Hand-over after the visit to a facilities firm that cleans clinics, schools and station halls

Their crews walk the rooms at night with hand sprayers. Coverage is patchy and people breathe the stuff. They want a mobile disinfection spraying robot: a self-driving machine that follows a route and leaves a fine fog of disinfectant behind it.

What they asked for:
- It carries 16 L and puts out at least 2.5 L/h, in droplets under 10 microns. Standing still, it should cover a circle about 5 m across.
- It works for 3 hours on a charge, fogging all the time, at 0.6 m/s.
- It is at most 500 mm wide, 600 mm deep and 1.5 m high, and at most 70 kg empty, because it is pushed into a van by hand.
- Full, it climbs 1:12 ramps and crosses 10 mm door sills. Floors may be damp. Some routes pass open stairs.
- It stops when it touches something or when anyone hits a stop. It stays put on a ramp without power, yet can be pushed by hand when switched off.
- The liquids are dilute peroxide and other water-based disinfectants. Its own fog will settle on it.
- One person fills it, reads the level with the power off and drains it. Whatever makes the fog will need descaling, so it must come out on site with hand tools.
- Their charging docks are already on the walls: two sprung contacts, 50 mm apart, 165 mm above the floor, for a 24 V battery.

We expect 300 a year. It is a middle-priced machine: it has to look tidy, but they compare quotes.

For our side: we are a sheet-metal shop with an assembly bench. There is no money for injection moulds, and the few fitters we have need units that they can test before the machine is closed up.

---

**What the weight has to do**

I carry 54 kg dry as the mass estimate, but adding up the pieces gives nearer 62 kg. Until one stands on a scale, I use 62 kg where heavy is worse and 54 kg where light is worse. Full, that is 78 kg, or 765 N. A 1:12 ramp then pulls back with 765 × 0.083 = 64 N. Sills, ramps and stairs set the running gear; the liquid sets nearly everything above it.

**Making the fog**

Boiling 2.5 L/h takes 2.5 × 2,260 / 3,600 = 1.6 kW, or 4.7 kWh over three hours, which is about 28 kg of lithium battery. Air nozzles need a compressor on board. I choose ultrasonic discs: a bought atomizer with ten discs at 0.3 L/h each gives 3 L/h for 200 W.

The discs want a steady 40 mm of liquid over them, while 16 L in the tank stands 150 mm deep and falls to nothing. A floating atomizer would need about 66 mm under the surface, which strands 66/150 of the load, or 7 L. So the atomizer stands in its own basin, hung from the lid above the liquid. A 3 L/min pump lifts liquid into it, and an overflow pipe holds the level: its rim is 32 mm above the discs, and the flow stands about 8 mm over the rim. A normally open valve drains the basin at shutdown.

A blower draws outside air in through a duct, and a baffle turns it over the basin. Fog rises through a 75 mm PVC pipe in the column to three nozzles, one to each side and one to the rear, tilted 36 degrees up. Condensate runs back down the same pipe. The pieces that hold or carry the liquid are polyethylene, polypropylene, PVC and 316 stainless, with rubber or silicone seals and hoses; the spray head, drip tray and filler pocket are ABS.

**Where 16 L can go**

Low would be best for balance. But between the wheel carriers there is 193 mm of width, and 16 L over 193 × 400 mm stands 207 mm high. Between chassis and base cover I have 116 mm. The battery, 105 mm high and 7.6 kg, fits there, so it goes low and the tank goes above the deck. The filler's lip lies under the basin's floor, so overfilling shows outside before it floods the basin.

**Six supports on one floor**

Two 6.5 inch hub motors on a middle axle, with a caster near each corner, let the robot turn on the spot. With all of them fixed to a stiff plate, a small hollow under the tyres would take away the drive. So the wheels are sprung. Four springs of 61 N plus 8.8 kg of axle and wheels put 244 + 86 = 330 N on the tyres, whatever the tank holds.

Separate suspension for each wheel would let the body lean until the casters caught it, at only 96 mm from the middle. Instead, a 6 mm steel beam clamps both axles and ties the two aluminium carriers into one, sliding on four 12 mm shafts in ball bushings. The body then stands on the full 320 mm track. If the tyres alone had to carry the robot filled to the lip, 409 N acts 46 mm outside each carrier's middle. Across the beam's screw holes that is 18,800 / 233 = 81 MPa, against 235.

Travel is 10 mm each way. At the foot of a 1:12 ramp the front casters stand 15.4 mm up and the axle drops 15.4 × 225 / 410 = 8.5 mm, which fits. Climbing takes 64 / 2 × 0.0825 = 2.6 N m per wheel before rolling drag, against 5 rated, and a grip of 64 / 330 = 0.19. At the foot, where the springs push 68 N less, that rises to at most 0.24. The spring-applied brakes hold 2 × 6 / 0.0825 = 145 N.

Sills are harder. A 50 mm caster at a square 10 mm step needs 1.33 times its load: about 239 × 1.33 = 318 N for the front pair, while a dry floor gives 0.7 × 330 = 231 N. It needs a run-up. A 75 mm caster would climb more easily, but this type stands 24 mm taller than its wheel, and 99 mm does not fit under a chassis at 90. So the chassis must rise by at least 9 mm, and the front bumper must move at least 11 mm ahead: the larger wheel swings out to 205 + 20 + 37.5 = 263 mm from the middle, and the bumper ends at 252. That caster needs 239 × 0.93 = 222 N, too close to 231 to count on; to be tested. Harder springs would not save damp floors: at the step the tyres themselves need a grip of √(82.5² − 72.5²) / 72.5 = 0.54, however hard they are pressed. There it must still take a run-up; how fast has to be tested.

**Skin and frame at 300 a year**

Without injection moulds, most of the outside is folded sheet: 1.5 mm steel skirts, 1 mm steel cabinet shells and a 2 mm aluminium shoulder, laser-cut, bent and powder-coated. That asks for flat facets, so the plan is an octagon with 72 mm chamfers. The shells carry no tank load. A welded frame of 20 × 1.5 mm square tube does. With 210 N in an overfilled tank, the liquid alone stresses each rail by at most 52.5 × 102 / 637 = 8 MPa, where the cross ties meet it, which leaves room for the push of the lid's seal.

The tank is rotomoulded, with beads to stiffen its sides. Head, basin, drip tray and filler pocket are vacuum formed, so they have draft and generous radii. Lid, bezel, collar and column foot are routed or milled from plate. None of these needs an injection mould.

The lidar looks out through a 30 mm slot between skirt and deck. The deck posts are necked to 20 mm there, and the front pair stands behind the lidar, so the view ahead is clear over about 200 degrees.

**Power, stops and wiring**

Full fog draws 325 W: atomizer 215, travel 35, fog board 26, computer 24, screen 13, brakes 12. The bought battery is 25.2 V and 50 Ah.

Stop button, any bumper or a plugged-in charger drops the relays that feed wheels and fog unit, and the brakes set. A rear button lifts the brakes while it is held, also with the robot switched off. Near obstacles it crawls at 0.1 m/s and stops in about 8 mm. The front edge is 12 mm deep; how much of that is usable stroke is to be tested. Edges of the same depth run along both sides, since bumpers that end at the corners would leave about 330 mm of each side without feeling.

Cables run on both sides of the battery, then up through 40 mm grommets at the rear, left and right. Motor leads have a loop for the suspension. A hose takes the drip tray's water down through the chassis.

**Building it and getting back in**

The base is built first and test-driven with its electronics on the deck. Frame, tray and tank follow. The fog unit is assembled on the tank lid and lowered in whole. It can run there before the shells go on, with power switch and stop button on loose leads. Then come the shells, and last the shoulder with screen, column and head. Its fog pipe drops into a funnel with an O-ring on the lid.

For descaling, a side panel comes off with four screws, two wing nuts free a hatch, and the atomizer lifts out by its bail. Pump and valve need the shoulder taken off and the fog unit lifted out. A sight gauge at the rear works without power, and a tap and hose behind the door siphon the tank to about 5 mm.

**Against the brief**

- 16 L: met, at 150 mm depth.
- 2.5 L/h: the atomizer is rated at 3; to be tested, as are droplet size and the 5 m circle.
- 3 hours: met by calculation with a new battery, 0.9 × 1,260 / 325 = 3.5 h; below 3 / 3.5 = 86 % of its capacity it must be replaced. Those 3.5 h use about 10.5 L at full output, so a full tank outlasts a charge.
- 0.6 m/s: met on clear floor; the motors reach 1.0. Missed beside open stairs, at 0.3, and near obstacles, at 0.1: the firm must be asked whether that will do. If not, the floor sensors must see further and the safety edges must be deeper.
- Size: met, 424 wide and 517 deep over the bumpers, 1,331 high. Wider track, larger casters and shifted bumper make that about 494, 528 and 1,340, which still fits.
- 70 kg empty: expected at 54 to 62; to be weighed.
- 1:12 ramp, climbing and holding: met by calculation if damp floors give the grip of 0.24 and a little more for rolling drag; to be tested. If they don't, the tyres must change.
- 10 mm sill: missed on damp floors, and on dry ones at a crawl. Those I expect it to cross from 0.2 m/s; to be tested. But between door posts it crawls at 0.1, so sills must be marked for a run-up, and stopping on touch at the run-up's speed has to be worked out.
- Stairs: the two inner floor sensors see the floor 160 mm ahead of the casters. On the level, the brakes stop 78 kg from 0.6 m/s in 97 mm plus reaction, with a grip of 0.44. Down a ramp they alone would need about 170 mm, so the motors must help; to be tested. Where its route is marked as beside open stairs, the computer holds it to 0.3 m/s, which quarters both braking distances. The front sensors alone would leave backing towards stairs unguarded, so two more at the rear corners see the floor at least 79 mm behind the casters. It backs at 0.1 m/s and stops in about 8 mm, reaction included; to be tested.
- Stop on touch: missed above the bumpers, where nothing senses contact; the front, side and rear bumpers are to be tested. Safety edges must also run up cabinet, column and head; where exactly has to be worked out.
- Stop by button: provided; to be tested.
- Pushing by hand: met when switched off, but not with a flat battery, which cannot lift the brakes. So the power board cuts off all but the release button when a tenth of the charge is left, which lifts them for 126 Wh / 12 W = 10.5 hours. The voltage at which it cuts off is to be set by test.
- Disinfectant and settling fog: materials chosen, and the joints of top, screen and column sealed; the shells' seams and air slots stay open, so the boards behind them need a protective coating. To be tested.
- Filling, level, draining and descaling by one person: provided for; the reach through the side opening is to be tried.
- Dock: contact height and spacing met; when the chassis rises, the contacts must stay at 165 mm. Its fingers must reach 15 mm past the rear bumper; to be checked on site. Whether its charging voltage suits the 25.2 V lithium-ion battery has to be asked.
- Price: not costed; to be done before we quote. No piece that we make needs an injection mould.

Two more weak spots remain. When the brakes set, 145 N at an estimated 0.363 m gives 53 N m. At 62 kg the casters hold the rear down with about 54, which is no margin to count on. At 54 kg they hold only about 40, so the rear would lift briefly, though tipping over takes 530 × 0.185 = 98 N m. Harder springs leave the casters less weight to hold with, so the rear would lift sooner. Either the front casters must stand further ahead or the brakes must set more gently; which, and by how much, is still to be worked out. And an empty robot stands only about 85 N of sideways push at the shoulder, an estimate still to be tested. Someone leaning on it could bring it down, so wheels, casters and floor sensors must stand further apart: 70 mm more still fit within 500 and give about 85 × 195 / 160 = 104 N. An adult can lean harder than that. A sign on the top warns against it, but the hazard stays open: it needs ballast too. All changes together may add 70 − 62 = 8 kg, and even 8 kg of ballast gives only 104 × 62 / 54 = 119 N. What push it must stand has to be settled with the firm.

The model that follows still lacks the larger casters with their raised chassis and shifted bumper, the wider stance, the ballast, a cure for the lifting rear, the boards' protective coating, and the safety edges on cabinet, column and head. All of them hold up its release.

design.py (build123d, millimetres) builds the pieces and their assembly, and ends with product, the parts list, where each made piece names the folder of its shop programs. Its other words: bodies: what moves as one, the first standing still; joins: how the copies of a body hold; joints: a tree, each at 0 in the pose drawn; stops: copies that meet at the end of a range; rolls: how it runs on the floor; springs: their two ends; cables: drawn only; order: each copy with the way it comes from, and how far; show: about six seconds of the product at work; along: threaded on before the wire is fixed; carries: the load of its use; yearly: how many are made in a year; spec: the ratings, loads, sizes and flows of such a product; drives: what moves each axis; tools: tool points with their payload. Part 1 of 4:

FILE: design.py
"""Mobile disinfection spraying robot: a self-driving ultrasonic fogger with a 16 L tank."""

import functools
import math

from build123d import *


# ---------------------------------------------------------------- body
WIDTH, CHAMFER, CORNER_R = 400, 72, 6
DEPTH = 480
SEAM = 0.5  # between panels; the halves meet in the middle of each side
SKIN_T, SHEET_T, FOAM_T, SCREEN_GASKET_T = 1, 1.5, 3, 2
CHASSIS_Z, CHASSIS_T = 90, 5
SKIRT_TOP, DECK_Z, SHELL_Z = 213, 243, 275  # the lidar looks out between skirt and deck
BUMPER_Z, BUMPER_H, BUMPER_PROUD, BUMPER_END, SIDE_BUMPER_END = 120, 24, 12, -1, 164  # front and side bumpers meet at the skirts' seam
REAR_BUMPER_PROUD, REAR_BUMPER_END = 25, 186  # 13 of stroke before the door's hinges touch
TWIN_Z, TWIN_PITCH, TWIN_D, TWIN_STUDS = 168, 19, 15, 56
SONAR_Z, SHELL_SCREW_Z = 749, 659
SHOULDER_T, SHOULDER_GAP = 2, 0.3
CHIN_Z, CREASE_Z, SIDE_BAND_Z, TOP_Z, TOP_FRONT_Y = 743, 778, 869, 928, -160
SHELL_UNDER_CREASE = 14
TOP_PLATE_T, TOP_TAPE_T = 2, 1
BEZEL_W, BEZEL_H, BEZEL_T, BEZEL_R = 242, 156, 8, 12
WINDOW_W, WINDOW_H, LIT_W, LIT_H, LIT_UP = 194, 132, 177, 108, 4
SCREEN_W, SCREEN_H, SCREEN_HOLES = 204, 142, (224, 110)
BUTTON_X, BUTTON_Y, BUTTON_HOLE = 150, 90, 22.5
SIGN_Y, SIGN = 182, (100, 40, 0.5)

# ---------------------------------------------------------------- column and head
COLUMN_Y, COLUMN_W, COLUMN_CHAMFER, COLUMN_TOP = 20, 164, 37, 1191
COLLAR_W, COLLAR_H, COLLAR_R = 212, 30, 16
FOOT_W, FOOT_T, FOOT_COVE, FOOT_R = 196, 7, 8, 12
COLUMN_SCREWS, COLUMN_HOLE, TUBE_WAY = (56, 138), 6, 82
BOWL_Z, BOWL_WALL, BOWL_DRAFT = 1173, 3.6, 2
FLARE_TOP, HEAD_R, BOWL_RIM = 1230, 122, 1304
CAP_Z, CAP_TOP, CAP_WALL = 1297, 1331, 2.6
NOZZLE_HOLE, NOZZLE_TILT, NOZZLE_Z, NOZZLE_OUT = 46, 36, 1265, 36
NOZZLE_IN, NOZZLE_SAW, NOZZLE_BORE, NOZZLE_MOUTH = 21, 24, 38, 32
NOZZLE_TURNS = (0, 90, 180)

# ---------------------------------------------------------------- running gear
CASTER_X, CASTER_D, CASTER_W = 96, 50, 38  # the width over both wheels
CASTER_Y, CASTER_HIGH, CASTER_TRAIL, CASTER_HOLES = 205, 74, 20, (64, 30)
TRACK, WHEEL_D, WHEEL_W, TRAVEL = 320, 165, 45, 10  # 6.5 inch hub motors
AXLE_D, AXLE_FLATS = 15, 12
CARRIER_X, CARRIER_Z, CARRIER_SIZE = 114, 77, (35, 120, 120)
LUG_W, LUG_H, CLAMP_T, CLAMP_HOLES, CLAMP_GAP = 52, 32, 6, (19, 34), 0.5
GUIDE_D, GUIDE_PITCH, BUSH_D, BUSH_LENGTH, BUFFER_D, BUFFER_T = 12, 88, 21, 30, 28, 4  # LM12UU ball bushings
SPRING_OD, SPRING_WIRE, SPRING_COILS, SPRING_FREE, SPRING_FITTED = 22, 2, 10, 90, 60
SPRING_PITCH, SPRING_POCKET = 30, 24
POST_PITCH, POST_D, POST_NECK, POST_WASHER = (318, 232), 25, 20, (18, 8.4, 2)  # each stands beside an upright of the frame

# ---------------------------------------------------------------- inside the base
COVER_T, DECK_T, DECK_FLANGE = 2, 3, 54
BATTERY_Y, BATTERY, STRAP_PITCH, STRAP_W, STRAP_HOLES = 35, (130, 300, 105), 220, 30, 156
LIDAR_Y, LIDAR_Z, LIDAR_D, LIDAR_HOLES, LIDAR_HANG = -165, 197, 76, (40, 40), (116, 40)
CONTACT_Z, CONTACT_PITCH, CONTACT_BLOCK, CONTACT_SCREWS = 165, 50, (120, 36, 6), 100
CLIFF_PAIRS = ((32, -190, 22), (140, -162, 32))  # x, y and toe-out: one pair sees the floor ahead of the casters, one 45 outside the tyres
CLIFF_TILT, CLIFF_HOLES, CLIFF_WINDOW = 55, 30, (22, 50, 16)  # the window's start, length and width
RISER_X, RISER_Y, CLIP_X, CLIP_YS = 100, 172, 85, (-80, 90)  # the cables keep to both sides of the battery's way out

# ---------------------------------------------------------------- inside the cabinet
TUBE, TUBE_WALL, TUBE_R, UPRIGHT_X, UPRIGHT_Y, FRAME_FOOT_T, TIE_X = 20, 1.5, 2, 182, 95, 4, 70
RING_Z, RING_T, TRUNK_X, TRUNK_Y, TRUNK_D = 674, 2, 90, 204, 40
TRAY_Z, TRAY_WALL, TRAY_H, TRAY_PLAY = 348, 3.5, 18, 1
LOBE_W, LOBE_Y, LOBE_R = 138, 230, 18  # the tray runs on under tap, hose and filler
TANK_Y, TANK, TANK_TOP, TANK_R, TANK_EDGE, TANK_WALL = -10, (328, 356), 716, 60, 12, 4  # 16 L stand 150 deep
TANK_BEADS, BEAD_DEPTH, FLOOR_BEAD_R, TANK_MOUTH_IN = (450, 620), 8, 50, 29
POCKET_Z, POCKET, POCKET_WALL, POCKET_R, POCKET_BRIM = 537, (110, 110, 60), 3.3, 6, (148, 144)  # the filler's recess
FILL_TILT, FILL_LEG, FILL_D, FILL_WALL, FILL_HOLE, FILL_THREAD = 45, 36, 50, 2.4, 78, 45  # its lip lies under the basin's floor
GAUGE_ZS, GAUGE_FLAT, GAUGE_OUT, GAUGE_HOLE, GAUGE_LOBE = (380, 580), 57, 36, 13.5, (36, 102, 10)  # sight gauge on a flat of the tank's rear left corner
FULL_Z, TICK_PITCH, TICKS, TICK, SIGHT_W, PANE = 506, 19, 6, (5, 1.5), 14, (40, 164, 2)  # a tick for each 2 L, from 16 L down
TAP_Z, TAP_THREAD, TAP_PITCH, TAP_STEM = 388, 20.955, 1.814, 24  # G1/2
HOSE_D, HOSE_BORE, HOSE_R, HOSE_LOOP = 14, 10, 35, (128, 74)
LID_Z, LID_T, LID, LID_GASKET_T, SPACER_HOLES = 724, 12, (384, 398, 69), 12, ((362, 256), (110, 380))  # it lifts out past the sonars
BASIN_Z, BASIN_RIM, BASIN, BASIN_FLANGE, BASIN_WALL = 555, 648, (156, 250), (208, 286), 3
HANGER_HOLES, HANGER_D = (188, 200), 12
ATOMIZER_X, ATOMIZER, ATOMIZER_HOLES, LIQUID_OVER_DISCS = -20, (80, 200, 30), (56, 160), 40
WET_T, ATOMIZER_FEET, ATOMIZER_LEAD, DISC_SUNK = 1, 3, (30, -92), 4
HATCH_AT, HATCH, HATCH_LAND, HATCH_REBATE, HATCH_COVER, HATCH_STUDS = (-12, -96), (108, 100, 12), 8, 2, (150, 120), 136  # the atomizer comes out through it
ACCESS_AT, ACCESS, ACCESS_PANEL, ACCESS_HOLES = (-83, 799), (124, 112, 6), (154, 132), (140, 80)  # y and z of the hand hole in the left side
ACCESS_GASKET_T, ACCESS_STANDOFF = 1, 0.8
STRIP_X, VALVE_Y, OVERFLOW_Y = 42, 70, 0  # along the basin's free side
PIPE_X, PIPE_Y, PIPE_D, PIPE_WALL, PIPE_R, PIPE_TURN, PUMP_Z = -94, -60, 10, 1, 25, 60, 386
FOG_TUBE_D, FOG_TUBE_WALL, SOCKET_H, SOCKET_FLOOR, BOWL_HOLE = 75, 2.3, 30, 6, 76  # d75 PVC pipe
BLOWER_Y, BLOWER_Z, BLOWER_W, BLOWER_EAR = 116, 789, 33, 39  # 97 mm blower
AIR_PORT, AIR_PORT_X = (50, 26), -19
DOOR_Z, DOOR_T, DOOR_OPENING, DOOR_LAP, DOOR_STANDOFF = 395, 2, (160, 210), 10, 2
HINGE_X, HINGE_PITCH, HINGE_HOLES, HINGE_HIGH, LOCK_X = 93, 140, 26, 8, -62
SPEAKER_AT, SPEAKER_STUDS = (72, 785), 52  # x and z on the rear
SERVICE_Z, SERVICE_PITCH = 705, 42  # power switch, brake release and charging socket in a row on the rear

# ---------------------------------------------------------------- electrics
VOLTS, BOARD_T, BOARD_CORNER, BOARD_LIFT = 25.2, 1.6, 3, 10
POWER_BOARD, POWER_AT, POWER_HOLES = (150, 120), (0, 165), [(x, y) for y in (-55, 0, 55) for x in (-70, 0, 70)]  # its fuses stand just inside the door
POWER_PLUGS = {"battery": (37, 23), "drive": (-59, -17), "atomizer": (-46, -15), "fog": (-35.5, 13), "dock": (38, -22), "charger": (54, -22),
               "release": (-48, -35), "brakes": (-55, -49), "switch": (-33, -49), "screen": (-17, -49), "stop": (-12, -17), "computer": (21.5, -49),
               "front bumper": (68, -36), "rear bumper": (68, -45), "pilot": (69, -22)}
FOG_BOARD, FOG_AT, FOG_HOLES = (80, 120), (105, -10), [(x, y) for y in (-55, 0, 55) for x in (-35, 35)]
FOG_PLUGS = {"supply": (22, 52), "bus": (33, -17), "valve": (-33, 38), "blower": (-33, 25), "pump": (-33, 12), "lamp": (-33, -13), "enable": (-33, -26),
             "basin": (-6, -52), "tank": (6, -52), "left sonar": (-21, -52), "right sonar": (21, -52)}
DRIVER, DRIVER_AT = (97, 130, 31), (-135, 0)
CONVERTER, CONVERTER_AT = (80, 130, 45), (135, 0)
COMPUTER, COMPUTER_AT = (150, 110, 45), (0, -120)

# ---------------------------------------------------------------- standard sizes
CLEAR = {3: 3.4, 4: 4.5, 5: 5.5, 6: 6.6, 8: 9}
PANEL_HOLE = 5.5  # M4 across bends
CLINCH = {4: (5.4, 7.9, 2), 5: (6.4, 8.7, 2), 6: (8.7, 11, 4)}  # shank, body, height

# ---------------------------------------------------------------- worked out
AXLE_Z = WHEEL_D / 2
FLOOR_Z, COVER_Z, DECK_TOP = CHASSIS_Z + CHASSIS_T, SKIRT_TOP - COVER_T, DECK_Z + DECK_T
CARRIER_TOP, SPRING_Z = CARRIER_Z + CARRIER_SIZE[2], COVER_Z - SPRING_FITTED
UPRIGHT_Z, TANK_Z, LID_TOP = DECK_TOP + FRAME_FOOT_T, TRAY_Z + TRAY_WALL, LID_Z + LID_T
BASIN_FLOOR = BASIN_Z + BASIN_WALL
ATOMIZER_Z = BASIN_FLOOR + WET_T + ATOMIZER_FEET
COLUMN_Z = TOP_Z + COLLAR_H + FOOT_T
SHOULDER_OUT = SHOULDER_T + SHOULDER_GAP
FRONT, REAR, TANK_REAR = -DEPTH / 2, DEPTH / 2, TANK_Y + TANK[1] / 2
SLOPE = (TOP_FRONT_Y - FRONT + SHOULDER_OUT) / (TOP_Z - CREASE_Z)
NOZZLE_D, SOCKET_SPIGOT = NOZZLE_HOLE - 0.4, BOWL_HOLE - 0.3  # room for the cement
UP, DOWN, BACK, AHEAD, LEFT = (0, 0, 1), (0, 0, -1), (0, 1, 0), (0, -1, 0), (-1, 0, 0)
BASED = (Align.CENTER, Align.CENTER, Align.MIN)
HUNG = (Align.CENTER, Align.CENTER, Align.MAX)
SIDES = (-1, 1)
FLIP, HALF_TURN = Rot(180, 0, 0), Rot(0, 0, 180)


# ================================================================ places
def on(point, normal=UP):
    """A place with z along the normal and x level."""
    normal = Vector(normal).normalized()
    across = Vector(1, 0, 0) if abs(normal.Z) > 0.999 else Vector(UP).cross(normal)
    return Plane(point, across, normal).location


def grid(pitch, x=0, y=0):
    return [(x + i * pitch[0] / 2, y + j * pitch[1] / 2) for j in SIDES for i in SIDES]


def level(points, z, normal=UP):
    return [on((x, y, z), normal) for x, y in points]


def seen_from(frame, places):
    return [frame.inverse() * place for place in places]


def behind(places, depth):
    """The places on the far side of a wall, facing the other way."""
    return [place * Pos(0, 0, -depth) * FLIP for place in places]


def with_rear(places):
    return places + [HALF_TURN * place for place in places]


def octagon(inset=0, width=WIDTH, depth=DEPTH, corner=CHAMFER):
    """The corners, anticlockwise from the front end of the left side."""
    x, y, c = width / 2 - inset, depth / 2 - inset, corner - inset * (2 - math.sqrt(2))
    return [(-x, c - y), (c - x, -y), (x - c, -y), (x, c - y), (x, y - c), (x - c, y), (c - x, y), (-x, y - c)]


def on_sides(ys, z, out=0):
    return [on((s * (WIDTH / 2 + out), y, z), (s, 0, 0)) for s in SIDES for y in ys]


def on_chamfers(z):
    return [on((s * (WIDTH - CHAMFER) / 2, FRONT + CHAMFER / 2, z), (s, -1, 0)) for s in SIDES]


def on_rear(x, z, out=0):
    return on((x, REAR + out, z), BACK)


def crease(y):
    """The height of the shoulder's sloping face over y."""
    return CREASE_Z + (y - FRONT + SHOULDER_OUT) / SLOPE


CHASSIS, DECK, SHELL, SHOULDER, RING = (Pos(0, 0, z) for z in (CHASSIS_Z, DECK_Z, SHELL_Z, TOP_Z, RING_Z))
COVER, LID_PLACE = Pos(0, 0, SKIRT_TOP), Pos(0, TANK_Y, LID_Z)
TANK_PLACE, BASIN_PLACE, BOWL = Pos(0, TANK_Y, TANK_Z), Pos(0, TANK_Y, BASIN_Z), Pos(0, COLUMN_Y, BOWL_Z)
FACE = on((0, (FRONT - SHOULDER_OUT + TOP_FRONT_Y) / 2, (CREASE_Z + TOP_Z) / 2), (0, -1, SLOPE))
DOOR = on_rear(0, DOOR_Z, DOOR_STANDOFF)

# hole patterns, each as the places of its screws on the outer face
CASTERS = grid((2 * CASTER_X, 2 * CASTER_Y))
CASTER_TAPS = [p for x, y in CASTERS for p in grid(CASTER_HOLES, x, y)]
POSTS = grid(POST_PITCH)
POST_FIXING = level(POSTS, CHASSIS_Z, DOWN) + level(POSTS, UPRIGHT_Z)
GUIDES, SPRINGS = ([(s * CARRIER_X, k * pitch / 2) for s in SIDES for k in SIDES] for pitch in (GUIDE_PITCH, SPRING_PITCH))
CLIFF_BRACKETS = [Pos(s * x, y, FLOOR_Z) * Rot(0, 0, s * toe - 90) for x, y, toe in CLIFF_PAIRS for s in SIDES]
CLIFF_BRACKETS += [HALF_TURN * bracket for bracket in CLIFF_BRACKETS[2:]]  # the outer pair again, looking back: right, then left
CLIFF_TAPS = [tuple((bracket * Pos(-13, k * CLIFF_HOLES / 2)).position)[:2] for bracket in CLIFF_BRACKETS for k in SIDES]
STRAP_TAPS = grid((STRAP_HOLES, STRAP_PITCH), 0, BATTERY_Y)
BATTERY_REAR = BATTERY_Y + BATTERY[1] / 2
KEEPER_FIXING = [(s * 30, BATTERY_REAR + 14) for s in SIDES]
RISERS = [(s * RISER_X, RISER_Y) for s in SIDES]
SKIRT_TAB, SKIRT_TAB_Y, SKIRT_PITCH = 24, -122, 32
SKIRT_TAPS = [(s * SKIRT_PITCH / 2, FRONT + 16) for s in SIDES] + [(s * (WIDTH / 2 - 16), SKIRT_TAB_Y) for s in SIDES]
SKIRT_UNDER = level(SKIRT_TAPS, CHASSIS_Z - SHEET_T, DOWN)
SKIRT_SIDE = on_sides([-22], SKIRT_TOP - 15)
BAND_SIDE = on_sides([-25, -130], DECK_Z + 19)
SHELL_LOW = on_sides([-25, -130], SHELL_Z + 12)
SHELL_HIGH = on_sides([-25], SHELL_SCREW_Z) + on_chamfers(SHELL_SCREW_Z)
SHOULDER_SIDE = on_sides([-110], SIDE_BAND_Z + 13)
LIDAR_HANGERS = level(grid(LIDAR_HANG, 0, LIDAR_Y), SKIRT_TOP)
TWIN = on((0, FRONT, TWIN_Z), AHEAD)
TWIN_FIXING = [TWIN * Pos(s * TWIN_STUDS / 2, 0) for s in SIDES]
BUMPER_LEAD = on((0, FRONT, BUMPER_Z), AHEAD)
SIDE_BUMPERS = on_sides([(SIDE_BUMPER_END - BUMPER_END) / 2], BUMPER_Z)
CONTACTS = [on_rear(s * CONTACT_PITCH / 2, CONTACT_Z) for s in SIDES]
CONTACT_FIXING = [on_rear(s * CONTACT_SCREWS / 2, CONTACT_Z) for s in SIDES]
UNIT_FIXING = level([p for size, at in ((DRIVER, DRIVER_AT), (CONVERTER, CONVERTER_AT), (COMPUTER, COMPUTER_AT)) for p in grid((size[0] - 30, size[1] + 11), *at)], DECK_TOP)
POWER_FIXING, FOG_FIXING = ([(at[0] + x, at[1] + y) for x, y in holes] for at, holes in ((POWER_AT, POWER_HOLES), (FOG_AT, FOG_HOLES)))
UPRIGHTS, HANGERS = grid((2 * UPRIGHT_X, 2 * UPRIGHT_Y)), grid(HANGER_HOLES, 0, TANK_Y)
SPACERS = [p for pitch in SPACER_HOLES for p in grid(pitch, 0, TANK_Y)]
ATOMIZER_FIXING = grid(ATOMIZER_HOLES, ATOMIZER_X, TANK_Y)
SPLASH_FIXING, BAFFLE_FIXING = [(s * 62, COLUMN_Y + k * 25) for s in SIDES for k in SIDES], [(s * 35, 134) for s in SIDES]
GLANDS = {"atomizer": (20, HATCH_AT[1]), "pump": (-120, -10), "valve": (120, 85)}
FLOATS, FLOAT_LENGTHS, FLOAT_FULL = [(60, 78), (121, -95)], (120, 360), 230  # basin and tank; the tank's upper float trips at 16 L
ATOMIZER_PLACE, HATCH_PLACE = Pos(ATOMIZER_X, TANK_Y, ATOMIZER_Z), Pos(*HATCH_AT, LID_TOP)
HATCH_FIXING = [(HATCH_AT[0] + s * HATCH_STUDS / 2, HATCH_AT[1]) for s in SIDES]
ACCESS_PLACE = on((-WIDTH / 2, *ACCESS_AT), LEFT)
ACCESS_FIXING = [ACCESS_PLACE * Pos(x, y) for x, y in grid(ACCESS_HOLES)]
TANK_CORNER, GAUGE_WAY = Vector(TANK_R - TANK[0] / 2, TANK[1] / 2 - TANK_R), Vector(-1, 1).normalized()
GAUGE_PORTS = [Pos(0, TANK_Y, z) * on(TANK_CORNER + GAUGE_WAY * GAUGE_FLAT, GAUGE_WAY) for z in GAUGE_ZS]
SIGHT_OUT = (Vector(*octagon()[6]) - GAUGE_PORTS[0].position).dot(GAUGE_WAY)
SIGHT = GAUGE_PORTS[0] * Pos(0, FULL_Z - TICK_PITCH * (TICKS - 1) / 2 - GAUGE_ZS[0], SIGHT_OUT)  # the middle of the gauge's window, on the rear shell
POCKET_PLACE, FILL_AXIS = on_rear(0, POCKET_Z), Vector(UP).rotate(Axis.X, -FILL_TILT)
FILL = on((0, REAR + POCKET_WALL - POCKET[2] / 2, POCKET_Z + POCKET[2] / 2 * math.tan(math.radians(FILL_TILT))), FILL_AXIS)  # the middle of the pocket's sloping floor
FILL_KNEE = FILL.position - FILL_AXIS * FILL_LEG
HINGES = [on_rear(HINGE_X, DOOR_Z + s * HINGE_PITCH / 2) for s in SIDES]
HINGE_ON_SHELL, HINGE_ON_DOOR = ([hinge * Pos(x, s * HINGE_HOLES / 2) for hinge in HINGES for s in SIDES] for x in (-10, 23))
LOCK, SPEAKER = on_rear(LOCK_X, DOOR_Z, DOOR_STANDOFF + DOOR_T), on_rear(*SPEAKER_AT)
SERVICE = SWITCH, RELEASE, CHARGER = [on_rear(k * SERVICE_PITCH, SERVICE_Z) for k in (-1, 0, 1)]
SPEAKER_FIXING = [SPEAKER * Pos(0, s * SPEAKER_STUDS / 2) for s in SIDES]
SCREEN_FIXING = [FACE * Pos(x, y) for x, y in grid(SCREEN_HOLES)]
STOP, LAMP = (Pos(s * BUTTON_X, BUTTON_Y, TOP_Z + TOP_TAPE_T + TOP_PLATE_T) for s in SIDES)
COLUMN_FIXING = grid(COLUMN_SCREWS, 0, COLUMN_Y)
NOZZLE_R = HEAD_R + (NOZZLE_Z - FLARE_TOP) * math.tan(math.radians(BOWL_DRAFT))
NOZZLES = [Pos(0, COLUMN_Y, NOZZLE_Z) * Rot(0, 0, turn) * Pos(NOZZLE_R, 0) * Rot(0, 90 - NOZZLE_TILT, 0) for turn in NOZZLE_TURNS]
BLOWER = on((0, BLOWER_Y, BLOWER_Z), AHEAD)
BLOWER_EARS = [(s * BLOWER_EAR, -s * BLOWER_EAR) for s in SIDES]


# ================================================================ features
def folded(faces, bends, t, relief=0):
    """Sheet metal from its flat faces, drawn to their sharp corners on one skin. The first face runs anticlockwise seen from that skin.
    bends: (face, flange, inside radius). Faces that meet without a bend get a seam, and relief stops each bend short of it."""
    faces = [[Vector(p) for p in face] for face in faces]
    sides = lambda face: list(zip(face, face[1:] + face[:1]))
    normal = lambda face: sum((a.cross(b) for a, b in sides(face)), Vector()).normalized()

    def shared(i, j):
        for m, (a, b) in enumerate(sides(faces[i])):
            along = (b - a).normalized()
            for n, (c, d) in enumerate(sides(faces[j])):
                low, high = sorted((p - a).dot(along) for p in (c, d))
                if all((p - a).cross(along).length < 1e-3 for p in (c, d)) and min(high, (b - a).length) - max(low, 0) > 1:
                    return m, n, (d - c).dot(along) > 0

    for i, j, _ in bends:
        if shared(i, j)[2]:
            faces[j].reverse()
    normals, setback, radii = [normal(face) for face in faces], [[0] * len(face) for face in faces], {}
    for i in range(len(faces)):
        for j in range(i + 1, len(faces)):
            if edge := shared(i, j):
                a, b = sides(faces[i])[edge[0]]
                outside = normals[i].cross(normals[j]).dot(b - a) > 0
                r = next((r for *pair, r in bends if sorted(pair) == [i, j]), None)
                half = math.tan(math.radians(normals[i].get_angle(normals[j]) / 2))
                setback[i][edge[0]] = setback[j][edge[1]] = t * half + 0.15 if r is None else (r + t * outside) * half
                if r is not None:
                    radii[i, j] = edge, r + t if outside else -r
    flats = []
    for face, n, back in zip(faces, normals, setback):
        ways = [(b - a).normalized() for a, b in sides(face)]
        flats.append([p + (ways[k] * back[k - 1] - ways[k - 1] * back[k]) / ways[k - 1].cross(ways[k]).dot(n) for k, p in enumerate(face)])
    solids = [Solid.extrude(Face(Wire.make_polygon(flat)), n * -t) for flat, n in zip(flats, normals)]
    for (i, j), ((m, n, _), r) in radii.items():
        (a, b), inward = sides(flats[i])[m], normals[i] * -t
        along = (b - a).normalized()
        low, high = sorted((p - a).dot(along) for p in sides(flats[j])[n])
        a, b = a + along * (max(low, 0) + relief), a + along * (min(high, (b - a).length) - relief)
        root = Face(Wire.make_polygon([a, b, b + inward, a + inward]))
        solids.append(Solid.revolve(root, normals[i].get_angle(normals[j]), Axis(a - normals[i] * r, normals[i].cross(normals[j]))))
    return solids[0].fuse(*solids[1:]).clean()


def flange(p, q, z, reach, width=None):
    """The face of a flange in the middle of the edge p to q at height z."""
    p, q = Vector(*p, z), Vector(*q, z)
    half = (q - p).normalized() * width / 2 if width else (q - p) / 2
    a, b = (p + q) / 2 - half, (p + q) / 2 + half
    return [a, b, b + Vector(reach), a + Vector(reach)]


def front_half(lows, highs, corners=None, seam=SEAM):
    """The five walls of the front half of an octagon: side, chamfer, front, chamfer, side. lows: one a wall; highs: one a corner."""
    corners = corners or octagon()
    path = [(corners[0][0], -seam / 2), *corners[:4], (corners[3][0], -seam / 2)]
    walls = [[(*p, low), (*q, low), (*q, highs[k + 1]), (*p, highs[k])] for k, (p, q, low) in enumerate(zip(path, path[1:], lows))]
    return walls, [(k, k + 1, CORNER_R) for k in range(4)]


def strip(profile, width, t, r=None):
    """A strip of that width along y, folded along the (x, z) points of its underside."""
    faces = [[(a[0], -width / 2, a[1]), (a[0], width / 2, a[1]), (b[0], width / 2, b[1]), (b[0], -width / 2, b[1])] for a, b in zip(profile, profile[1:])]
    return folded(faces, [(k, k + 1, r or t) for k in range(len(faces) - 1)], t)


def drill(places, d, frame=Pos(), depth=6):
    """Holes at the places, which are given in the product, in the piece that stands at frame."""
    with Locations(*seen_from(frame, places)):
        Hole(d / 2, depth)


def turned(profile):
    """The (radius, z) outline, revolved about z."""
    return Solid.revolve(Face(Wire.make_polygon([(r, 0, z) for r, z in profile])), 360, Axis.Z)


def rounded_path(points, radii):
    """The (radius, z) points as a chain of edges in the XZ plane, each corner rounded by its radius."""
    points, edges = [Vector(r, 0, z) for r, z in points], []
    start = points[0]
    for a, b, c, r in zip(points, points[1:], points[2:], radii):
        u, v = (b - a).normalized(), (c - b).normalized()
        back = r * math.tan(math.radians(u.get_angle(v) / 2))
        edges.append(Edge.make_line(start, b - u * back))
        if r:
            edges.append(Edge.make_tangent_arc(b - u * back, u, b + v * back))
        start = b + v * back
    return [*edges, Edge.make_line(start, points[-1])]


def rounded_body(size, corner, points, radii):
    """A body on a rectangle with round corners, whose side follows the (step outward, z) points from bottom to top."""
    x, y = size[0] / 2 - corner, size[1] / 2 - corner
    side = rounded_path([(0, points[0][1]), *((corner + out, z) for out, z in points), (0, points[-1][1])], radii)
    flank, faces = side[1:-1], []
    for turn, (a, b) in zip((0, 90, 180, 270), ((x, y), (y, x)) * 2):
        faces += [Face.revolve(edge, 90, Axis.Z).moved(Rot(0, 0, turn) * Pos(a, b)) for edge in flank]
        faces += [Face.extrude(edge, (0, 2 * b, 0)).moved(Rot(0, 0, turn) * Pos(a, -b)) for edge in flank]
    for end in (flank[0] @ 0, flank[-1] @ 1):
        lid = Face.make_rect(2 * (x + end.X), 2 * (y + end.X), Plane.XY.offset(end.Z))
        faces.append(lid.fillet_2d(end.X, lid.vertices()))
    return Solid(Shell(faces))


def plate(size, corner, t, holes=(), d=0, window=None):
    """A flat plate with round corners, holes of one size, and a window (width, height, corner)."""
    with BuildPart() as part:
        with BuildSketch():
            RectangleRounded(*size, corner)
            if window:
                RectangleRounded(*window, mode=Mode.SUBTRACT)
            if holes:
                with Locations(*holes):
                    Circle(d / 2, mode=Mode.SUBTRACT)
        extrude(amount=t)
    return part.part


def ring(outer, inner, height):
    with BuildPart() as part:
        with BuildSketch():
            Circle(outer / 2)
            Circle(inner / 2, mode=Mode.SUBTRACT)
        extrude(amount=height)
    return part.part


# ================================================================ skin
def skirt_blank():
    low, edge = -SHEET_T, SHEET_T
    walls, bends = front_half([low, edge, low, edge, low], [SKIRT_TOP - CHASSIS_Z] * 6)
    tabs = [flange(*octagon()[1:3], low, (0, SKIRT_TAB, 0), SKIRT_PITCH + SKIRT_TAB)]
    tabs += [flange((s * WIDTH / 2, SKIRT_TAB_Y - 20), (s * WIDTH / 2, SKIRT_TAB_Y + 20), low, (-s * SKIRT_TAB, 0, 0)) for s in SIDES]
    with BuildPart() as skirt:
        add(folded(walls + tabs, bends + [(2, 5, SHEET_T), (0, 6, SHEET_T), (4, 7, SHEET_T)], SHEET_T))
        drill(SKIRT_UNDER + SKIRT_SIDE, PANEL_HOLE, CHASSIS, 2)
        drill([BUMPER_LEAD], 8, CHASSIS)
    return skirt.part


def make_front_skirt():
    with BuildPart() as skirt:
        add(skirt_blank())
        drill([TWIN * Pos(s * TWIN_PITCH / 2, 0) for s in SIDES], TWIN_D + 0.5, CHASSIS)
        drill(TWIN_FIXING, 3, CHASSIS)
    return skirt.part


def make_rear_skirt():
    with BuildPart() as skirt:
        add(skirt_blank())
        drill(CONTACTS, 20, CHASSIS * HALF_TURN)
        drill(CONTACT_FIXING, CLINCH[4][0], CHASSIS * HALF_TURN)
    return skirt.part


def safety_edge(corners, proud):
    """Pressure-sensitive rubber edge on adhesive tape, made up from straight lengths that are mitred at the corners."""
    way = (Vector(*corners[1]) - Vector(*corners[0])).normalized()
    with BuildPart() as edge:
        with BuildLine() as path:
            Polyline(*corners)
        with BuildSketch(Plane(corners[0], way.cross(Vector(UP)), -way)) as section:
            Rectangle(proud, BUMPER_H, align=(Align.MIN, Align.CENTER))
            fillet(section.vertices().group_by(Axis.X)[-1], 9)
        sweep(path=path.wire(), transition=Transition.RIGHT)
    return edge.part


def make_bumper():
    return safety_edge([(-WIDTH / 2, BUMPER_END), *octagon()[:4], (WIDTH / 2, BUMPER_END)], BUMPER_PROUD)


def make_rear_bumper():
    left, right = octagon()[1:3]
    end = FRONT + REAR_BUMPER_END - right[0]
    return safety_edge([(-REAR_BUMPER_END, end), left, right, (REAR_BUMPER_END, end)], REAR_BUMPER_PROUD)


def make_side_bumper():
    """One straight length on the rear skirt's side; z = 0 is the skirt's face."""
    with BuildPart() as edge:
        Box(SIDE_BUMPER_END + BUMPER_END, BUMPER_H, BUMPER_PROUD, align=BASED)
        fillet(edge.edges().filter_by(Axis.X).group_by(Axis.Z)[-1], 9)
    return edge.part


def make_band():
    with BuildPart() as band:
        add(folded(*front_half([0] * 5, [SHELL_Z - SEAM - DECK_Z] * 6), SKIN_T))
        drill(BAND_SIDE, PANEL_HOLE, DECK)
    return band.part


def shell_blank(front_top):
    side_top = crease(FRONT + CHAMFER) - SHELL_UNDER_CREASE - 4 - SHELL_Z
    tops = [side_top, side_top, *[front_top - SHELL_Z if front_top else side_top] * 2, side_top, side_top]
    with BuildPart() as shell:
        add(folded(*front_half([0] * 5, tops), SKIN_T))
        drill(SHELL_LOW + SHELL_HIGH, PANEL_HOLE, SHELL)
        drill(SHOULDER_SIDE, CLINCH[4][0], SHELL)
    return shell.part


def make_front_shell():
    with BuildPart() as shell:
        add(shell_blank(CREASE_Z - SHELL_UNDER_CREASE))
        drill(on_chamfers(SONAR_Z), 16.5, SHELL)
        with BuildSketch(*seen_from(SHELL, [ACCESS_PLACE])):
            RectangleRounded(*ACCESS)
        extrude(amount=-3, mode=Mode.SUBTRACT)
        drill(ACCESS_FIXING, CLINCH[4][0], SHELL)
    return shell.part


def make_side_panel():
    return plate(ACCESS_PANEL, 6, DOOR_T, grid(ACCESS_HOLES), CLEAR[4] + 0.5)


def make_side_gasket():  # rubber, squeezed from 1 to 0.8
    return plate(ACCESS_PANEL, 6, ACCESS_GASKET_T, grid(ACCESS_HOLES), CLEAR[4] + 0.5, ACCESS)


def make_rear_shell():
    frame = SHELL * HALF_TURN
    with BuildPart() as shell:
        add(shell_blank(None))
        with BuildSketch(*seen_from(frame, [on_rear(0, DOOR_Z)])):
            RectangleRounded(*DOOR_OPENING, 6)
        with BuildSketch(*seen_from(frame, [POCKET_PLACE * POCKET_MIDDLE])):
            RectangleRounded(*[size - 2 * POCKET_LAP for size in POCKET_BRIM], POCKET_R)
        with BuildSketch(*seen_from(frame, [on_rear(0, BLOWER_Z)])):  # air inlet
            for k in range(-3, 4):
                with Locations((0, 9 * k)):
                    SlotOverall(round(2 * math.sqrt(34**2 - (9 * k) ** 2)) - 2, 5.5)
        with BuildSketch(*seen_from(frame, [SPEAKER])):
            Circle(2)
            for r, count in ((7, 6), (14, 12)):
                with PolarLocations(r, count):
                    Circle(2)
        with BuildSketch(*seen_from(frame, [SIGHT])):  # the gauge's window; the tick for 16 L runs out on both sides
            SlotOverall(PANE[1] - 20, SIGHT_W, rotation=90)
            with GridLocations(0, TICK_PITCH, 1, TICKS):
                Rectangle(SIGHT_W / 2 + TICK[0], TICK[1], align=(Align.MAX, Align.CENTER))
            with Locations((0, FULL_Z - SIGHT.position.Z)):
                Rectangle(SIGHT_W + 2 * TICK[0], TICK[1])
        extrude(amount=-3, mode=Mode.SUBTRACT)
        drill(HINGE_ON_SHELL, CLEAR[4], frame)
        drill(SERVICE, BUTTON_HOLE, frame)
        drill(SPEAKER_FIXING, 3, frame)
    return shell.part


def make_gauge_pane():
    return plate(PANE[:2], 4, PANE[2])


def make_shoulder():
    """One blank: top, sloping face and skirt."""
    # Its corner seams are TIG welded and dressed; they stand open here as they leave the brake
    c = octagon(-SHOULDER_OUT)
    x, band, chin, knee, peak = c[3][0], SIDE_BAND_Z - TOP_Z, CHIN_Z - TOP_Z, CREASE_Z - TOP_Z, crease(c[3][1]) - TOP_Z
    right = [(*c[2], knee), (*c[3], peak), (x, TOP_FRONT_Y, 0)]
    left_of = lambda face: [(-px, py, pz) for px, py, pz in face]
    top = [(-x, TOP_FRONT_Y, 0), (x, TOP_FRONT_Y, 0), *((*p, 0) for p in c[4:])]
    cheek = [right[0], right[1], (*c[3], band), (*c[2], chin)]
    side = [right[2], right[1], (*c[3], band), (*c[4], band), (*c[4], 0)]
    faces = [top, right + left_of(right)[::-1], flange(c[1], c[2], knee, (0, 0, chin - knee)), cheek, left_of(cheek), side, left_of(side)]
    faces += [flange(p, q, 0, (0, 0, band)) for p, q in zip(c[4:], c[5:])]
    bends = [(0, 1), (1, 2), (1, 3), (1, 4), (0, 5), (0, 6), (0, 7), (0, 8), (0, 9)]
    with BuildPart() as shoulder:
        add(folded(faces, [(i, j, SHOULDER_T) for i, j in bends], SHOULDER_T, relief=0.5))
        with BuildSketch(*seen_from(SHOULDER, [FACE])):
            RectangleRounded(SCREEN_W + 2, SCREEN_H + 2, 3)
        extrude(amount=-3, mode=Mode.SUBTRACT)
        drill(SCREEN_FIXING, CLEAR[3] + 0.4, SHOULDER)
        drill(with_rear(SHOULDER_SIDE), PANEL_HOLE, SHOULDER)
        drill([STOP, LAMP], BUTTON_HOLE, SHOULDER)
        drill(level(COLUMN_FIXING, TOP_Z), COLUMN_HOLE, SHOULDER)
        drill([Pos(0, COLUMN_Y, TOP_Z)], TUBE_WAY, SHOULDER)
    return shoulder.part


def top_layer(t):
    corners = octagon(2)
    with BuildPart() as top:
        with BuildSketch() as outline:
            Polygon((corners[0][0], TOP_FRONT_Y + 4), (corners[3][0], TOP_FRONT_Y + 4), *corners[4:], align=None)
            fillet(outline.vertices(), 5)
            with Locations((0, COLUMN_Y)):
                RectangleRounded(COLLAR_W + 2, COLLAR_W + 2, COLLAR_R + 1, mode=Mode.SUBTRACT)
        extrude(amount=t)
        drill([STOP, LAMP], BUTTON_HOLE + 1.5, SHOULDER)
    return top.part


def make_top_plate():
    return top_layer(TOP_PLATE_T)


def make_top_tape():
    return top_layer(TOP_TAPE_T)


BEZEL_REBATE, BEZEL_ROUND, INSERT_D, INSERT_DEPTH = 4, 3, 4, 5.5
BEZEL_WINDOW, BEZEL_POCKET = (WINDOW_W, WINDOW_H, 3.5), (SCREEN_W + 2, SCREEN_H + 2, 3.5)


def make_bezel():
    with BuildPart() as bezel:
        with BuildSketch():
            RectangleRounded(BEZEL_W, BEZEL_H, BEZEL_R)
        extrude(amount=BEZEL_T)
        fillet(bezel.edges().group_by(Axis.Z)[-1], BEZEL_ROUND)
        with BuildSketch():
            RectangleRounded(*BEZEL_WINDOW)
        extrude(amount=BEZEL_T, mode=Mode.SUBTRACT)
        with BuildSketch():
            RectangleRounded(*BEZEL_POCKET)
        extrude(amount=BEZEL_REBATE, mode=Mode.SUBTRACT)
        drill(level(grid(SCREEN_HOLES), 0), INSERT_D, depth=INSERT_DEPTH)
    return bezel.part


def make_screen_gasket():  # foam, squeezed to 1.4
    return plate((SCREEN_W, SCREEN_H), 3, SCREEN_GASKET_T, window=(WINDOW_W + 1, WINDOW_H + 1, 3))


GLASS_Z, SCREEN_DEPTH = BEZEL_REBATE - 1.4, 26


def make_screen():
    """Open-frame panel computer; z = 0 is the shoulder's outer face."""
    with BuildPart() as screen:
        with BuildSketch(Plane.XY.offset(GLASS_Z)):
            RectangleRounded(SCREEN_W, SCREEN_H, 3)
        extrude(amount=-12)
        with BuildSketch(Plane.XY.offset(-SHOULDER_T)):
            RectangleRounded(SCREEN_HOLES[0] + 12, SCREEN_HOLES[1] + 12, 4)
        extrude(amount=-1.5)
        with Locations((0, 10, 0)):
            Box(150, 90, SCREEN_DEPTH, align=HUNG)
        with Locations((0, LIT_UP, GLASS_Z)):
            Box(LIT_W + 2, LIT_H + 2, 2, align=HUNG, mode=Mode.SUBTRACT)
        drill(level(grid(SCREEN_HOLES), 0), CLEAR[3] + 0.4)
    return screen.part


def make_screen_panel():
    with BuildPart() as panel:
        Box(LIT_W, LIT_H, 2, align=HUNG)
    return panel.part


COLLAR_ROUND, COLLAR_POCKET, COLLAR_ROOF = 4, (184, 116, 12), 8


def make_collar():
    with BuildPart() as collar:
        with BuildSketch():
            RectangleRounded(COLLAR_W, COLLAR_W, COLLAR_R)
        extrude(amount=COLLAR_H)
        fillet(collar.edges().group_by(Axis.Z)[-1], COLLAR_ROUND)
        with BuildSketch():
            RectangleRounded(*COLLAR_POCKET)
        extrude(amount=COLLAR_H - COLLAR_ROOF, mode=Mode.SUBTRACT)
        Hole(TUBE_WAY / 2)
        with Locations(*grid(COLUMN_SCREWS)):
            Hole(COLUMN_HOLE / 2)
    return collar.part


def column_outline(out):
    """The column's outline, grown by out."""
    face = Face(Wire.make_polygon(octagon(-out, COLUMN_W, COLUMN_W, COLUMN_CHAMFER)))
    return face.fillet_2d(CORNER_R + SKIN_T + out, face.vertices())


FOOT_PLAY, FOOT_LAND, FOOT_ROUND = 0.6, 2.5, 3


def make_column_foot():
    with BuildPart() as foot:
        with BuildSketch():
            RectangleRounded(FOOT_W, FOOT_W, FOOT_R)
        extrude(amount=FOOT_T)
        fillet(foot.edges().group_by(Axis.Z)[-1], FOOT_ROUND)
        rim = column_outline(FOOT_LAND + FOOT_COVE).moved(Pos(0, 0, FOOT_T))
        extrude(rim, FOOT_COVE, UP)
        way = rim.outer_wire().moved(Pos(0, 0, FOOT_COVE))
        sweep(Face(Wire.make_circle(FOOT_COVE, Plane(way @ 0, z_dir=way % 0))), way, mode=Mode.SUBTRACT)
        extrude(column_outline(FOOT_PLAY).moved(Pos(0, 0, FOOT_T)), FOOT_COVE, UP, mode=Mode.SUBTRACT)
        Hole(TUBE_WAY / 2)
        with Locations(*grid(COLUMN_SCREWS)):
            Hole(COLUMN_HOLE / 2)
    return foot.part


def make_column_half():
    corners, edge = octagon(0, COLUMN_W, COLUMN_W, COLUMN_CHAMFER), 2 * SKIN_T
    walls, bends = front_half([edge, edge, 0, edge, edge], [COLUMN_TOP - COLUMN_Z] * 6, corners, 0)
    with BuildPart() as half:
        add(folded(walls + [flange(*corners[1:3], 0, (0, 22, 0), COLUMN_SCREWS[0] + 16)], bends + [(2, 5, SKIN_T)], SKIN_T))
        drill(level(grid(COLUMN_SCREWS)[:2], 0), CLINCH[5][0], depth=2)
    return half.part


NECK_R = COLUMN_W / 2 - SKIN_T - 0.3  # the bowl's neck in the column's mouth, with its bond line


@functools.cache
def bowl_body(inset, beyond=0):
    """The head's bowl, less inset all round: the column's octagon flares into a round drum. It runs on past the rim by beyond."""
    lean, mouth, flare = math.tan(math.radians(BOWL_DRAFT)), COLUMN_TOP - BOWL_Z, FLARE_TOP - BOWL_Z
    top = BOWL_RIM - BOWL_Z + 14
    points = [(NECK_R - 8, 0), (NECK_R - mouth * lean, 0), (NECK_R + 13 * lean, mouth + 13), (HEAD_R, flare), (HEAD_R + (top - flare) * lean, top)]
    side = Wire(rounded_path(points, (6, 26, 8)))
    reach = [COLUMN_W / 2 - inset, (COLUMN_W - COLUMN_CHAMFER) / math.sqrt(2) - inset]
    turns = [k * math.pi / 32 for k in range(64)]
    facets = [sum(max(0, math.cos(a - k * math.pi / 4) * reach[0] / reach[k % 2]) ** 70 for k in range(8)) ** (-1 / 70) for a in turns]
    sections, count = [], 48
    for k in range(count):
        s = (3.5 + (side.length - 3.5) * k / (count - 1)) / side.length
        p, way = side @ s, side % s
        share = min(max((p.Z - mouth) / (flare - 4 - mouth), 0), 1)
        blend = share * share * (3 - 2 * share)
        sizes = [p.X + (NECK_R - inset) * (f - 1) * (1 - blend) - inset * way.Z for f in facets]
        z = p.Z + inset * way.X if k else 0.97 * inset  # the floor forms last, and is thinner
        sections.append(Wire([Edge.make_spline([(r * math.cos(a), r * math.sin(a), z) for r, a in zip(sizes, turns)], periodic=True, parameters=list(range(65)))]))
    body = Solid.make_loft(sections)
    return body.split(Plane.XY.offset(BOWL_RIM - BOWL_Z + beyond), Keep.BOTTOM)


def make_head_bowl():
    with BuildPart() as bowl:
        add(bowl_body(0))
        add(bowl_body(BOWL_WALL, 5), mode=Mode.SUBTRACT)
        Hole(BOWL_HOLE / 2, 5)
        drill(NOZZLES, NOZZLE_HOLE, BOWL, NOZZLE_SAW)
    return bowl.part


CAP_R = HEAD_R + (BOWL_RIM - FLARE_TOP) * math.tan(math.radians(BOWL_DRAFT)) + 0.15


def cap_body(out, beyond=0):
    """The room under the head's cap, grown by out: a skirt with draft, a round shoulder and a shallow dome."""
    skirt, crown, edge = BOWL_RIM - CAP_Z, CAP_TOP - CAP_Z - CAP_WALL, 3
    lean = math.radians(3)
    centre = Vector(CAP_R - edge, 0, skirt - 1)
    dome = (centre.X**2 + (crown - centre.Z) ** 2 - edge**2) / (2 * (crown - centre.Z - edge))
    tilt = math.asin(centre.X / (dome - edge))
    knee, brow = (centre + Vector(math.sin(a), 0, math.cos(a)) * (edge + out) for a in (math.pi / 2 - lean, tilt))
    hem, apex = Vector(knee.X + (knee.Z + beyond) * math.tan(lean), 0, -beyond), Vector(0, 0, crown + out)
    edges = [Edge.make_line((0, 0, -beyond), hem), Edge.make_line(hem, knee), Edge.make_tangent_arc(knee, knee - hem, brow), Edge.make_tangent_arc(apex, (1, 0, 0), brow), Edge.make_line(apex, (0, 0, -beyond))]
    return Solid.revolve(Face(Wire(edges)), 360, Axis.Z)


def make_head_cap():
    with BuildPart() as cap:
        add(cap_body(CAP_WALL))
        add(cap_body(0), mode=Mode.SUBTRACT)
    return cap.part


NOZZLE_CONE = 16


def make_nozzle():
    r, bore, mouth = NOZZLE_D / 2, NOZZLE_BORE / 2, NOZZLE_MOUTH / 2
    with BuildPart() as nozzle:
        add(turned([(bore, -NOZZLE_IN), (r - 1, -NOZZLE_IN), (r, 1 - NOZZLE_IN), (r, NOZZLE_OUT - 1), (r - 1, NOZZLE_OUT), (mouth, NOZZLE_OUT), (bore, NOZZLE_OUT - NOZZLE_CONE)]))
    return nozzle.part


def make_stop_base():
    with BuildPart() as base:  # M22 x 1.5 barrel, two normally closed contacts
        add(turned([(0, -45), (9.5, -45), (9.5, -18), (11, -18), (11, 0), (15, 0), (15, 5), (13, 8), (7.1, 8), (7.1, -4), (0, -4)]))
    return base.part


def make_stop_mushroom():
    with BuildPart() as knob:
        Cylinder(7, 13, align=BASED)
        with Locations((0, 0, 13)):
            Cylinder(16.5, 17, align=BASED)
        fillet(knob.edges().group_by(Axis.Z)[-1], 9)
    return knob.part


def make_lamp_base():
    with BuildPart() as base:  # M22 x 1.5 barrel
        add(turned([(0, -20), (11, -20), (11, 0), (20, 0), (22, 3), (22, 15), (0, 15)]))
    return base.part


def make_lamp_dome():
    with BuildPart() as dome:
        Cylinder(21.5, 24, align=BASED)
        fillet(dome.edges().group_by(Axis.Z)[-1], 14)
    return dome.part


def make_sonar():
    with BuildPart() as sonar:  # M16 x 1.5 barrel
        add(turned([(0, -22), (8, -22), (8, 0), (10, 0), (10, 1), (9, 2), (7, 2), (7, 1.4), (0, 1.4)]))
    return sonar.part


def make_twin_sonar():
    with BuildPart() as sonar:  # z = 0 is the skirt's outer face
        with Locations((0, 0, -SHEET_T)):
            Box(44, 24, 14, align=HUNG)
            Box(TWIN_STUDS + 10, 12, 2, align=HUNG)
            with GridLocations(TWIN_PITCH, 0, 2, 1):
                Cylinder(TWIN_D / 2, SHEET_T + 0.5, align=BASED)
        with GridLocations(TWIN_STUDS, 0, 2, 1):
            Hole(CLEAR[3] / 2)
    return sonar.part


# ================================================================ base and running gear
CHASSIS_TAPS = {4: STRAP_TAPS + CLIFF_TAPS + SKIRT_TAPS + [(-x, -y) for x, y in SKIRT_TAPS], 5: CASTER_TAPS}
DRIP_AT, SPOUT_AT, SPOUT_BORE = (-178, 152), (-52, TANK_REAR + 16), 6
CHASSIS_WINDOWS = ((-62, 76), (95, 142))  # under the battery: y and length


def make_chassis_plate():
    with BuildPart() as chassis:
        with BuildSketch() as outline:
            Polygon(*octagon(2 * SHEET_T + 0.5), align=None)
            fillet(outline.vertices(), 8)
        extrude(amount=CHASSIS_T)
        with BuildSketch() as wells:  # tyre, carrier lug, motor lead, and the cliff sensors' view
            for x, size in ((TRACK / 2, (WHEEL_W + 10, WHEEL_D + 10)), (CARRIER_X + 3, (50, LUG_W + 6)), (82, (30, 20))):
                with GridLocations(2 * x, 0, 2, 1):
                    Rectangle(*size)
            for y, length in CHASSIS_WINDOWS:
                with Locations((0, y)):
                    Rectangle(BATTERY[0] - 20, length)
            with Locations(*[bracket * Pos(CLIFF_WINDOW[0], 0, -FLOOR_Z) for bracket in CLIFF_BRACKETS]):
                Rectangle(*CLIFF_WINDOW[1:], align=(Align.MIN, Align.CENTER))
            fillet(wells.vertices(), 4)
        extrude(amount=CHASSIS_T, mode=Mode.SUBTRACT)
        drill(level(POSTS, 0), CLEAR[8])
        drill(level(GUIDES, 0), CLEAR[6])
        drill(level([DRIP_AT], 0), 14)
        drill(level(KEEPER_FIXING, 0), PANEL_HOLE)
        for size, points in CHASSIS_TAPS.items():
            drill(level(points, 0), size)
    return chassis.part


CASTER_PLATE_T, CASTER_RACE, CASTER_LEG = 3, 8, 2.5
CASTER_BLOCK, CASTER_BLOCK_BORE = (CASTER_HOLES[0] + 15, CASTER_HOLES[1] + 15, CHASSIS_Z - CASTER_HIGH), 25


def make_caster_block():
    with BuildPart() as block:
        Box(*CASTER_BLOCK, align=BASED)
        Hole(CASTER_BLOCK_BORE / 2)
        with Locations(*grid(CASTER_HOLES)):
            Hole(CLEAR[5] / 2)
    return block.part


def make_caster_plate():
    with BuildPart() as top:  # z = 0 is the mounting face
        add(plate((CASTER_HOLES[0] + 14, CASTER_HOLES[1] + 14), 6, CASTER_PLATE_T, grid(CASTER_HOLES), CLEAR[5]).moved(Pos(0, 0, -CASTER_PLATE_T)))
        Cylinder(20, CASTER_PLATE_T + CASTER_RACE, align=HUNG)
        Cylinder(6, 20, align=HUNG)
        with Locations((0, 0, -16.6)):
            Cylinder(11, 4, align=HUNG)
    return top.part


def make_caster_fork():
    crown, axle = -CASTER_PLATE_T - CASTER_RACE, CASTER_D / 2 - CASTER_HIGH
    with BuildPart() as fork:
        with BuildSketch(Plane.YZ):
            with Locations((CASTER_TRAIL, axle)):
                Circle(9)
            with Locations((0, crown)):
                Rectangle(42, 6, align=(Align.CENTER, Align.MAX))
            make_hull()
        extrude(amount=CASTER_W / 2 + 1 + CASTER_LEG, both=True)
        with Locations((0, 0, crown - 5.5)):
            Box(CASTER_W + 2, 100, 100, align=HUNG, mode=Mode.SUBTRACT)
        Hole(6.05)
        drill([on((0, CASTER_TRAIL, axle), (1, 0, 0))], 8, depth=30)
    return fork.part

def make_caster_axle():
    reach = CASTER_W / 2 + 1 + CASTER_LEG
    with BuildPart() as axle:  # bolt and lock nut, with the bearings' inner sleeve
        Cylinder(4, 2 * reach)
        with BuildSketch(Plane.XY.offset(reach), Plane.XY.offset(-reach - 4)):
            RegularPolygon(6.5, 6, major_radius=False)
        extrude(amount=4)
    return axle.part


CASTER_TWINS, CASTER_CROWN = 19.8, 2.5  # from wheel to wheel


def make_caster_wheel():
    """One of a caster's two wheels. Each turns by itself on a crowned tread, so the caster swivels without scrubbing."""
    r, w, hub = CASTER_D / 2, (CASTER_W - CASTER_TWINS) / 2, CASTER_TWINS / 2 - 0.2
    with BuildPart() as wheel:
        with BuildSketch(Plane.XZ):
            with BuildLine():
                Polyline((r - CASTER_CROWN, w), (9, w), (9, hub), (4.03, hub), (4.03, -hub), (9, -hub), (9, -w), (r - CASTER_CROWN, -w))
                ThreePointArc((r - CASTER_CROWN, -w), (r, 0), (r - CASTER_CROWN, w))
            make_face()
        revolve(axis=Axis.Z)
    return wheel.part


RIM_D, STATOR_D, STATOR_W, HUB_BEARING = 128, 110, 20, (32, 9)
AXLE_END = TRACK / 2 - CARRIER_X + CARRIER_SIZE[0] / 2


def make_hub_stator():
    """Winding and encoder on the hollow axle; z points inboard from the middle of the wheel."""
    with BuildPart() as stator:
        add(turned([(0, -20), (AXLE_D / 2, -20), (AXLE_D / 2, -11), (10, -11), (10, -3), (36, -3), (36, -STATOR_W / 2), (STATOR_D / 2, -STATOR_W / 2), (STATOR_D / 2, STATOR_W / 2),
                    (36, STATOR_W / 2), (36, 3), (10, 3), (10, 11), (AXLE_D / 2, 11), (AXLE_D / 2, AXLE_END), (4, AXLE_END), (4, 0), (0, 0)]))
        with Locations((0, 0, AXLE_END)), GridLocations(0, AXLE_FLATS + 4, 1, 2):
            Box(AXLE_D, 4, CARRIER_SIZE[0], align=HUNG, mode=Mode.SUBTRACT)
    return stator.part


def make_hub_rotor():
    """Rim with its magnets, and the two side covers."""
    w, seat, bore = WHEEL_W / 2, HUB_BEARING[0] / 2, STATOR_D / 2 + 0.6
    with BuildPart() as rotor:
        add(turned([(0, -w - 1), (22, -w - 1), (48, -w + 3), (RIM_D / 2, -w + 3), (RIM_D / 2, w - 3), (48, w - 3), (22, w + 1), (AXLE_D / 2 + 0.3, w + 1), (AXLE_D / 2 + 0.3, 21), (14, 21), (14, 20), (seat, 20),
                    (seat, 11), (20, 11), (24, 17), (bore, 15), (bore, -15), (24, -17), (20, -11), (seat, -11), (seat, -20), (14, -20), (14, -21), (0, -21)]))
    return rotor.part


def make_hub_brake():
    """On the stator's web: springs apply it, 24 V lift it."""
    return ring(71, 48, 12)


def make_hub_bearing():
    return ring(HUB_BEARING[0], AXLE_D, HUB_BEARING[1])


def make_tyre():
    with BuildPart() as tyre:
        add(ring(WHEEL_D, RIM_D, WHEEL_W).moved(Pos(0, 0, -WHEEL_W / 2)))
        fillet([e for e in tyre.edges().filter_by(GeomType.CIRCLE) if e.radius > RIM_D / 2 + 1], 9)
        for z in (-9, 6):
            add(ring(WHEEL_D + 2, WHEEL_D - 4, 3).moved(Pos(0, 0, z)), mode=Mode.SUBTRACT)
    return tyre.part


AXLE_SLOT = (AXLE_D + 0.2, AXLE_FLATS - CLAMP_GAP)
CARRIER_TAP, CARRIER_DRILL, BUSH_LEAD = 16, 20, 0.5


def make_wheel_carrier():
    """z = 0 is the lug's underside. The beam squeezes the axle's flats against the floor of the slot.
    Each post has a ball bushing at either end of its seat, and the two springs stand in pockets between the posts."""
    thick, long, high = CARRIER_SIZE
    with BuildPart() as carrier:
        with BuildSketch(Plane.YZ):
            with Locations((0, LUG_H)):
                Rectangle(long, high - LUG_H, align=(Align.CENTER, Align.MIN))
            Rectangle(LUG_W, LUG_H, align=(Align.CENTER, Align.MIN))
            Rectangle(*AXLE_SLOT, align=(Align.CENTER, Align.MIN), mode=Mode.SUBTRACT)
        extrude(amount=thick / 2, both=True)
        with GridLocations(0, GUIDE_PITCH, 1, 2):
            Hole(BUSH_D / 2)
        with Locations((0, 0, high)), GridLocations(0, SPRING_PITCH, 1, 2):
            Hole(SPRING_POCKET / 2, CARRIER_TOP - SPRING_Z)
        chamfer([e for e in carrier.edges().filter_by(GeomType.CIRCLE) if round(e.center().Z) in (LUG_H, high)], BUSH_LEAD)
        drill(level(grid(CLAMP_HOLES), 0), 6, depth=CARRIER_TAP)
        drill(level(grid(CLAMP_HOLES), 0), 5, depth=CARRIER_DRILL)
    return carrier.part


BEAM_SCREWS = [p for s in SIDES for p in grid(CLAMP_HOLES, s * CARRIER_X)]


def make_axle_beam():
    """Clamps both axles and ties the carriers together: the wheels rise and fall as one, so the body stands on their full track and can't rock sideways."""
    return plate((2 * CARRIER_X + CARRIER_SIZE[0], LUG_W), 4, CLAMP_T, BEAM_SCREWS, CLEAR[6])


def make_bush():
    return ring(BUSH_D - 0.03, GUIDE_D + 0.04, BUSH_LENGTH)  # less its film of retaining compound


GUIDE_LENGTH = POST_SHOULDER = COVER_Z - FLOOR_Z
POST_LENGTH, POST_THREAD = DECK_Z - FLOOR_Z, {5: 16, 6: 16, 8: 21}


def tapped_ends(length, size, thread):
    """A tapped hole in each end of a post: thread deep, and drilled four pitches further."""
    pitch = {5: 0.8, 6: 1, 8: 1.25}[size]
    ends = [Pos(), Pos(0, 0, length)]
    drill(ends, size, depth=thread)
    drill(ends, round(size - pitch + 0.01, 1), depth=thread + 4 * pitch)


def make_guide_post():
    """Ground linear shaft. Its screws float in their holes, and are tightened once the carriers run freely."""
    with BuildPart() as post:
        Cylinder(GUIDE_D / 2, GUIDE_LENGTH, align=BASED)
        chamfer(post.edges().filter_by(GeomType.CIRCLE), 0.5)
        tapped_ends(GUIDE_LENGTH, 6, POST_THREAD[6])
    return post.part
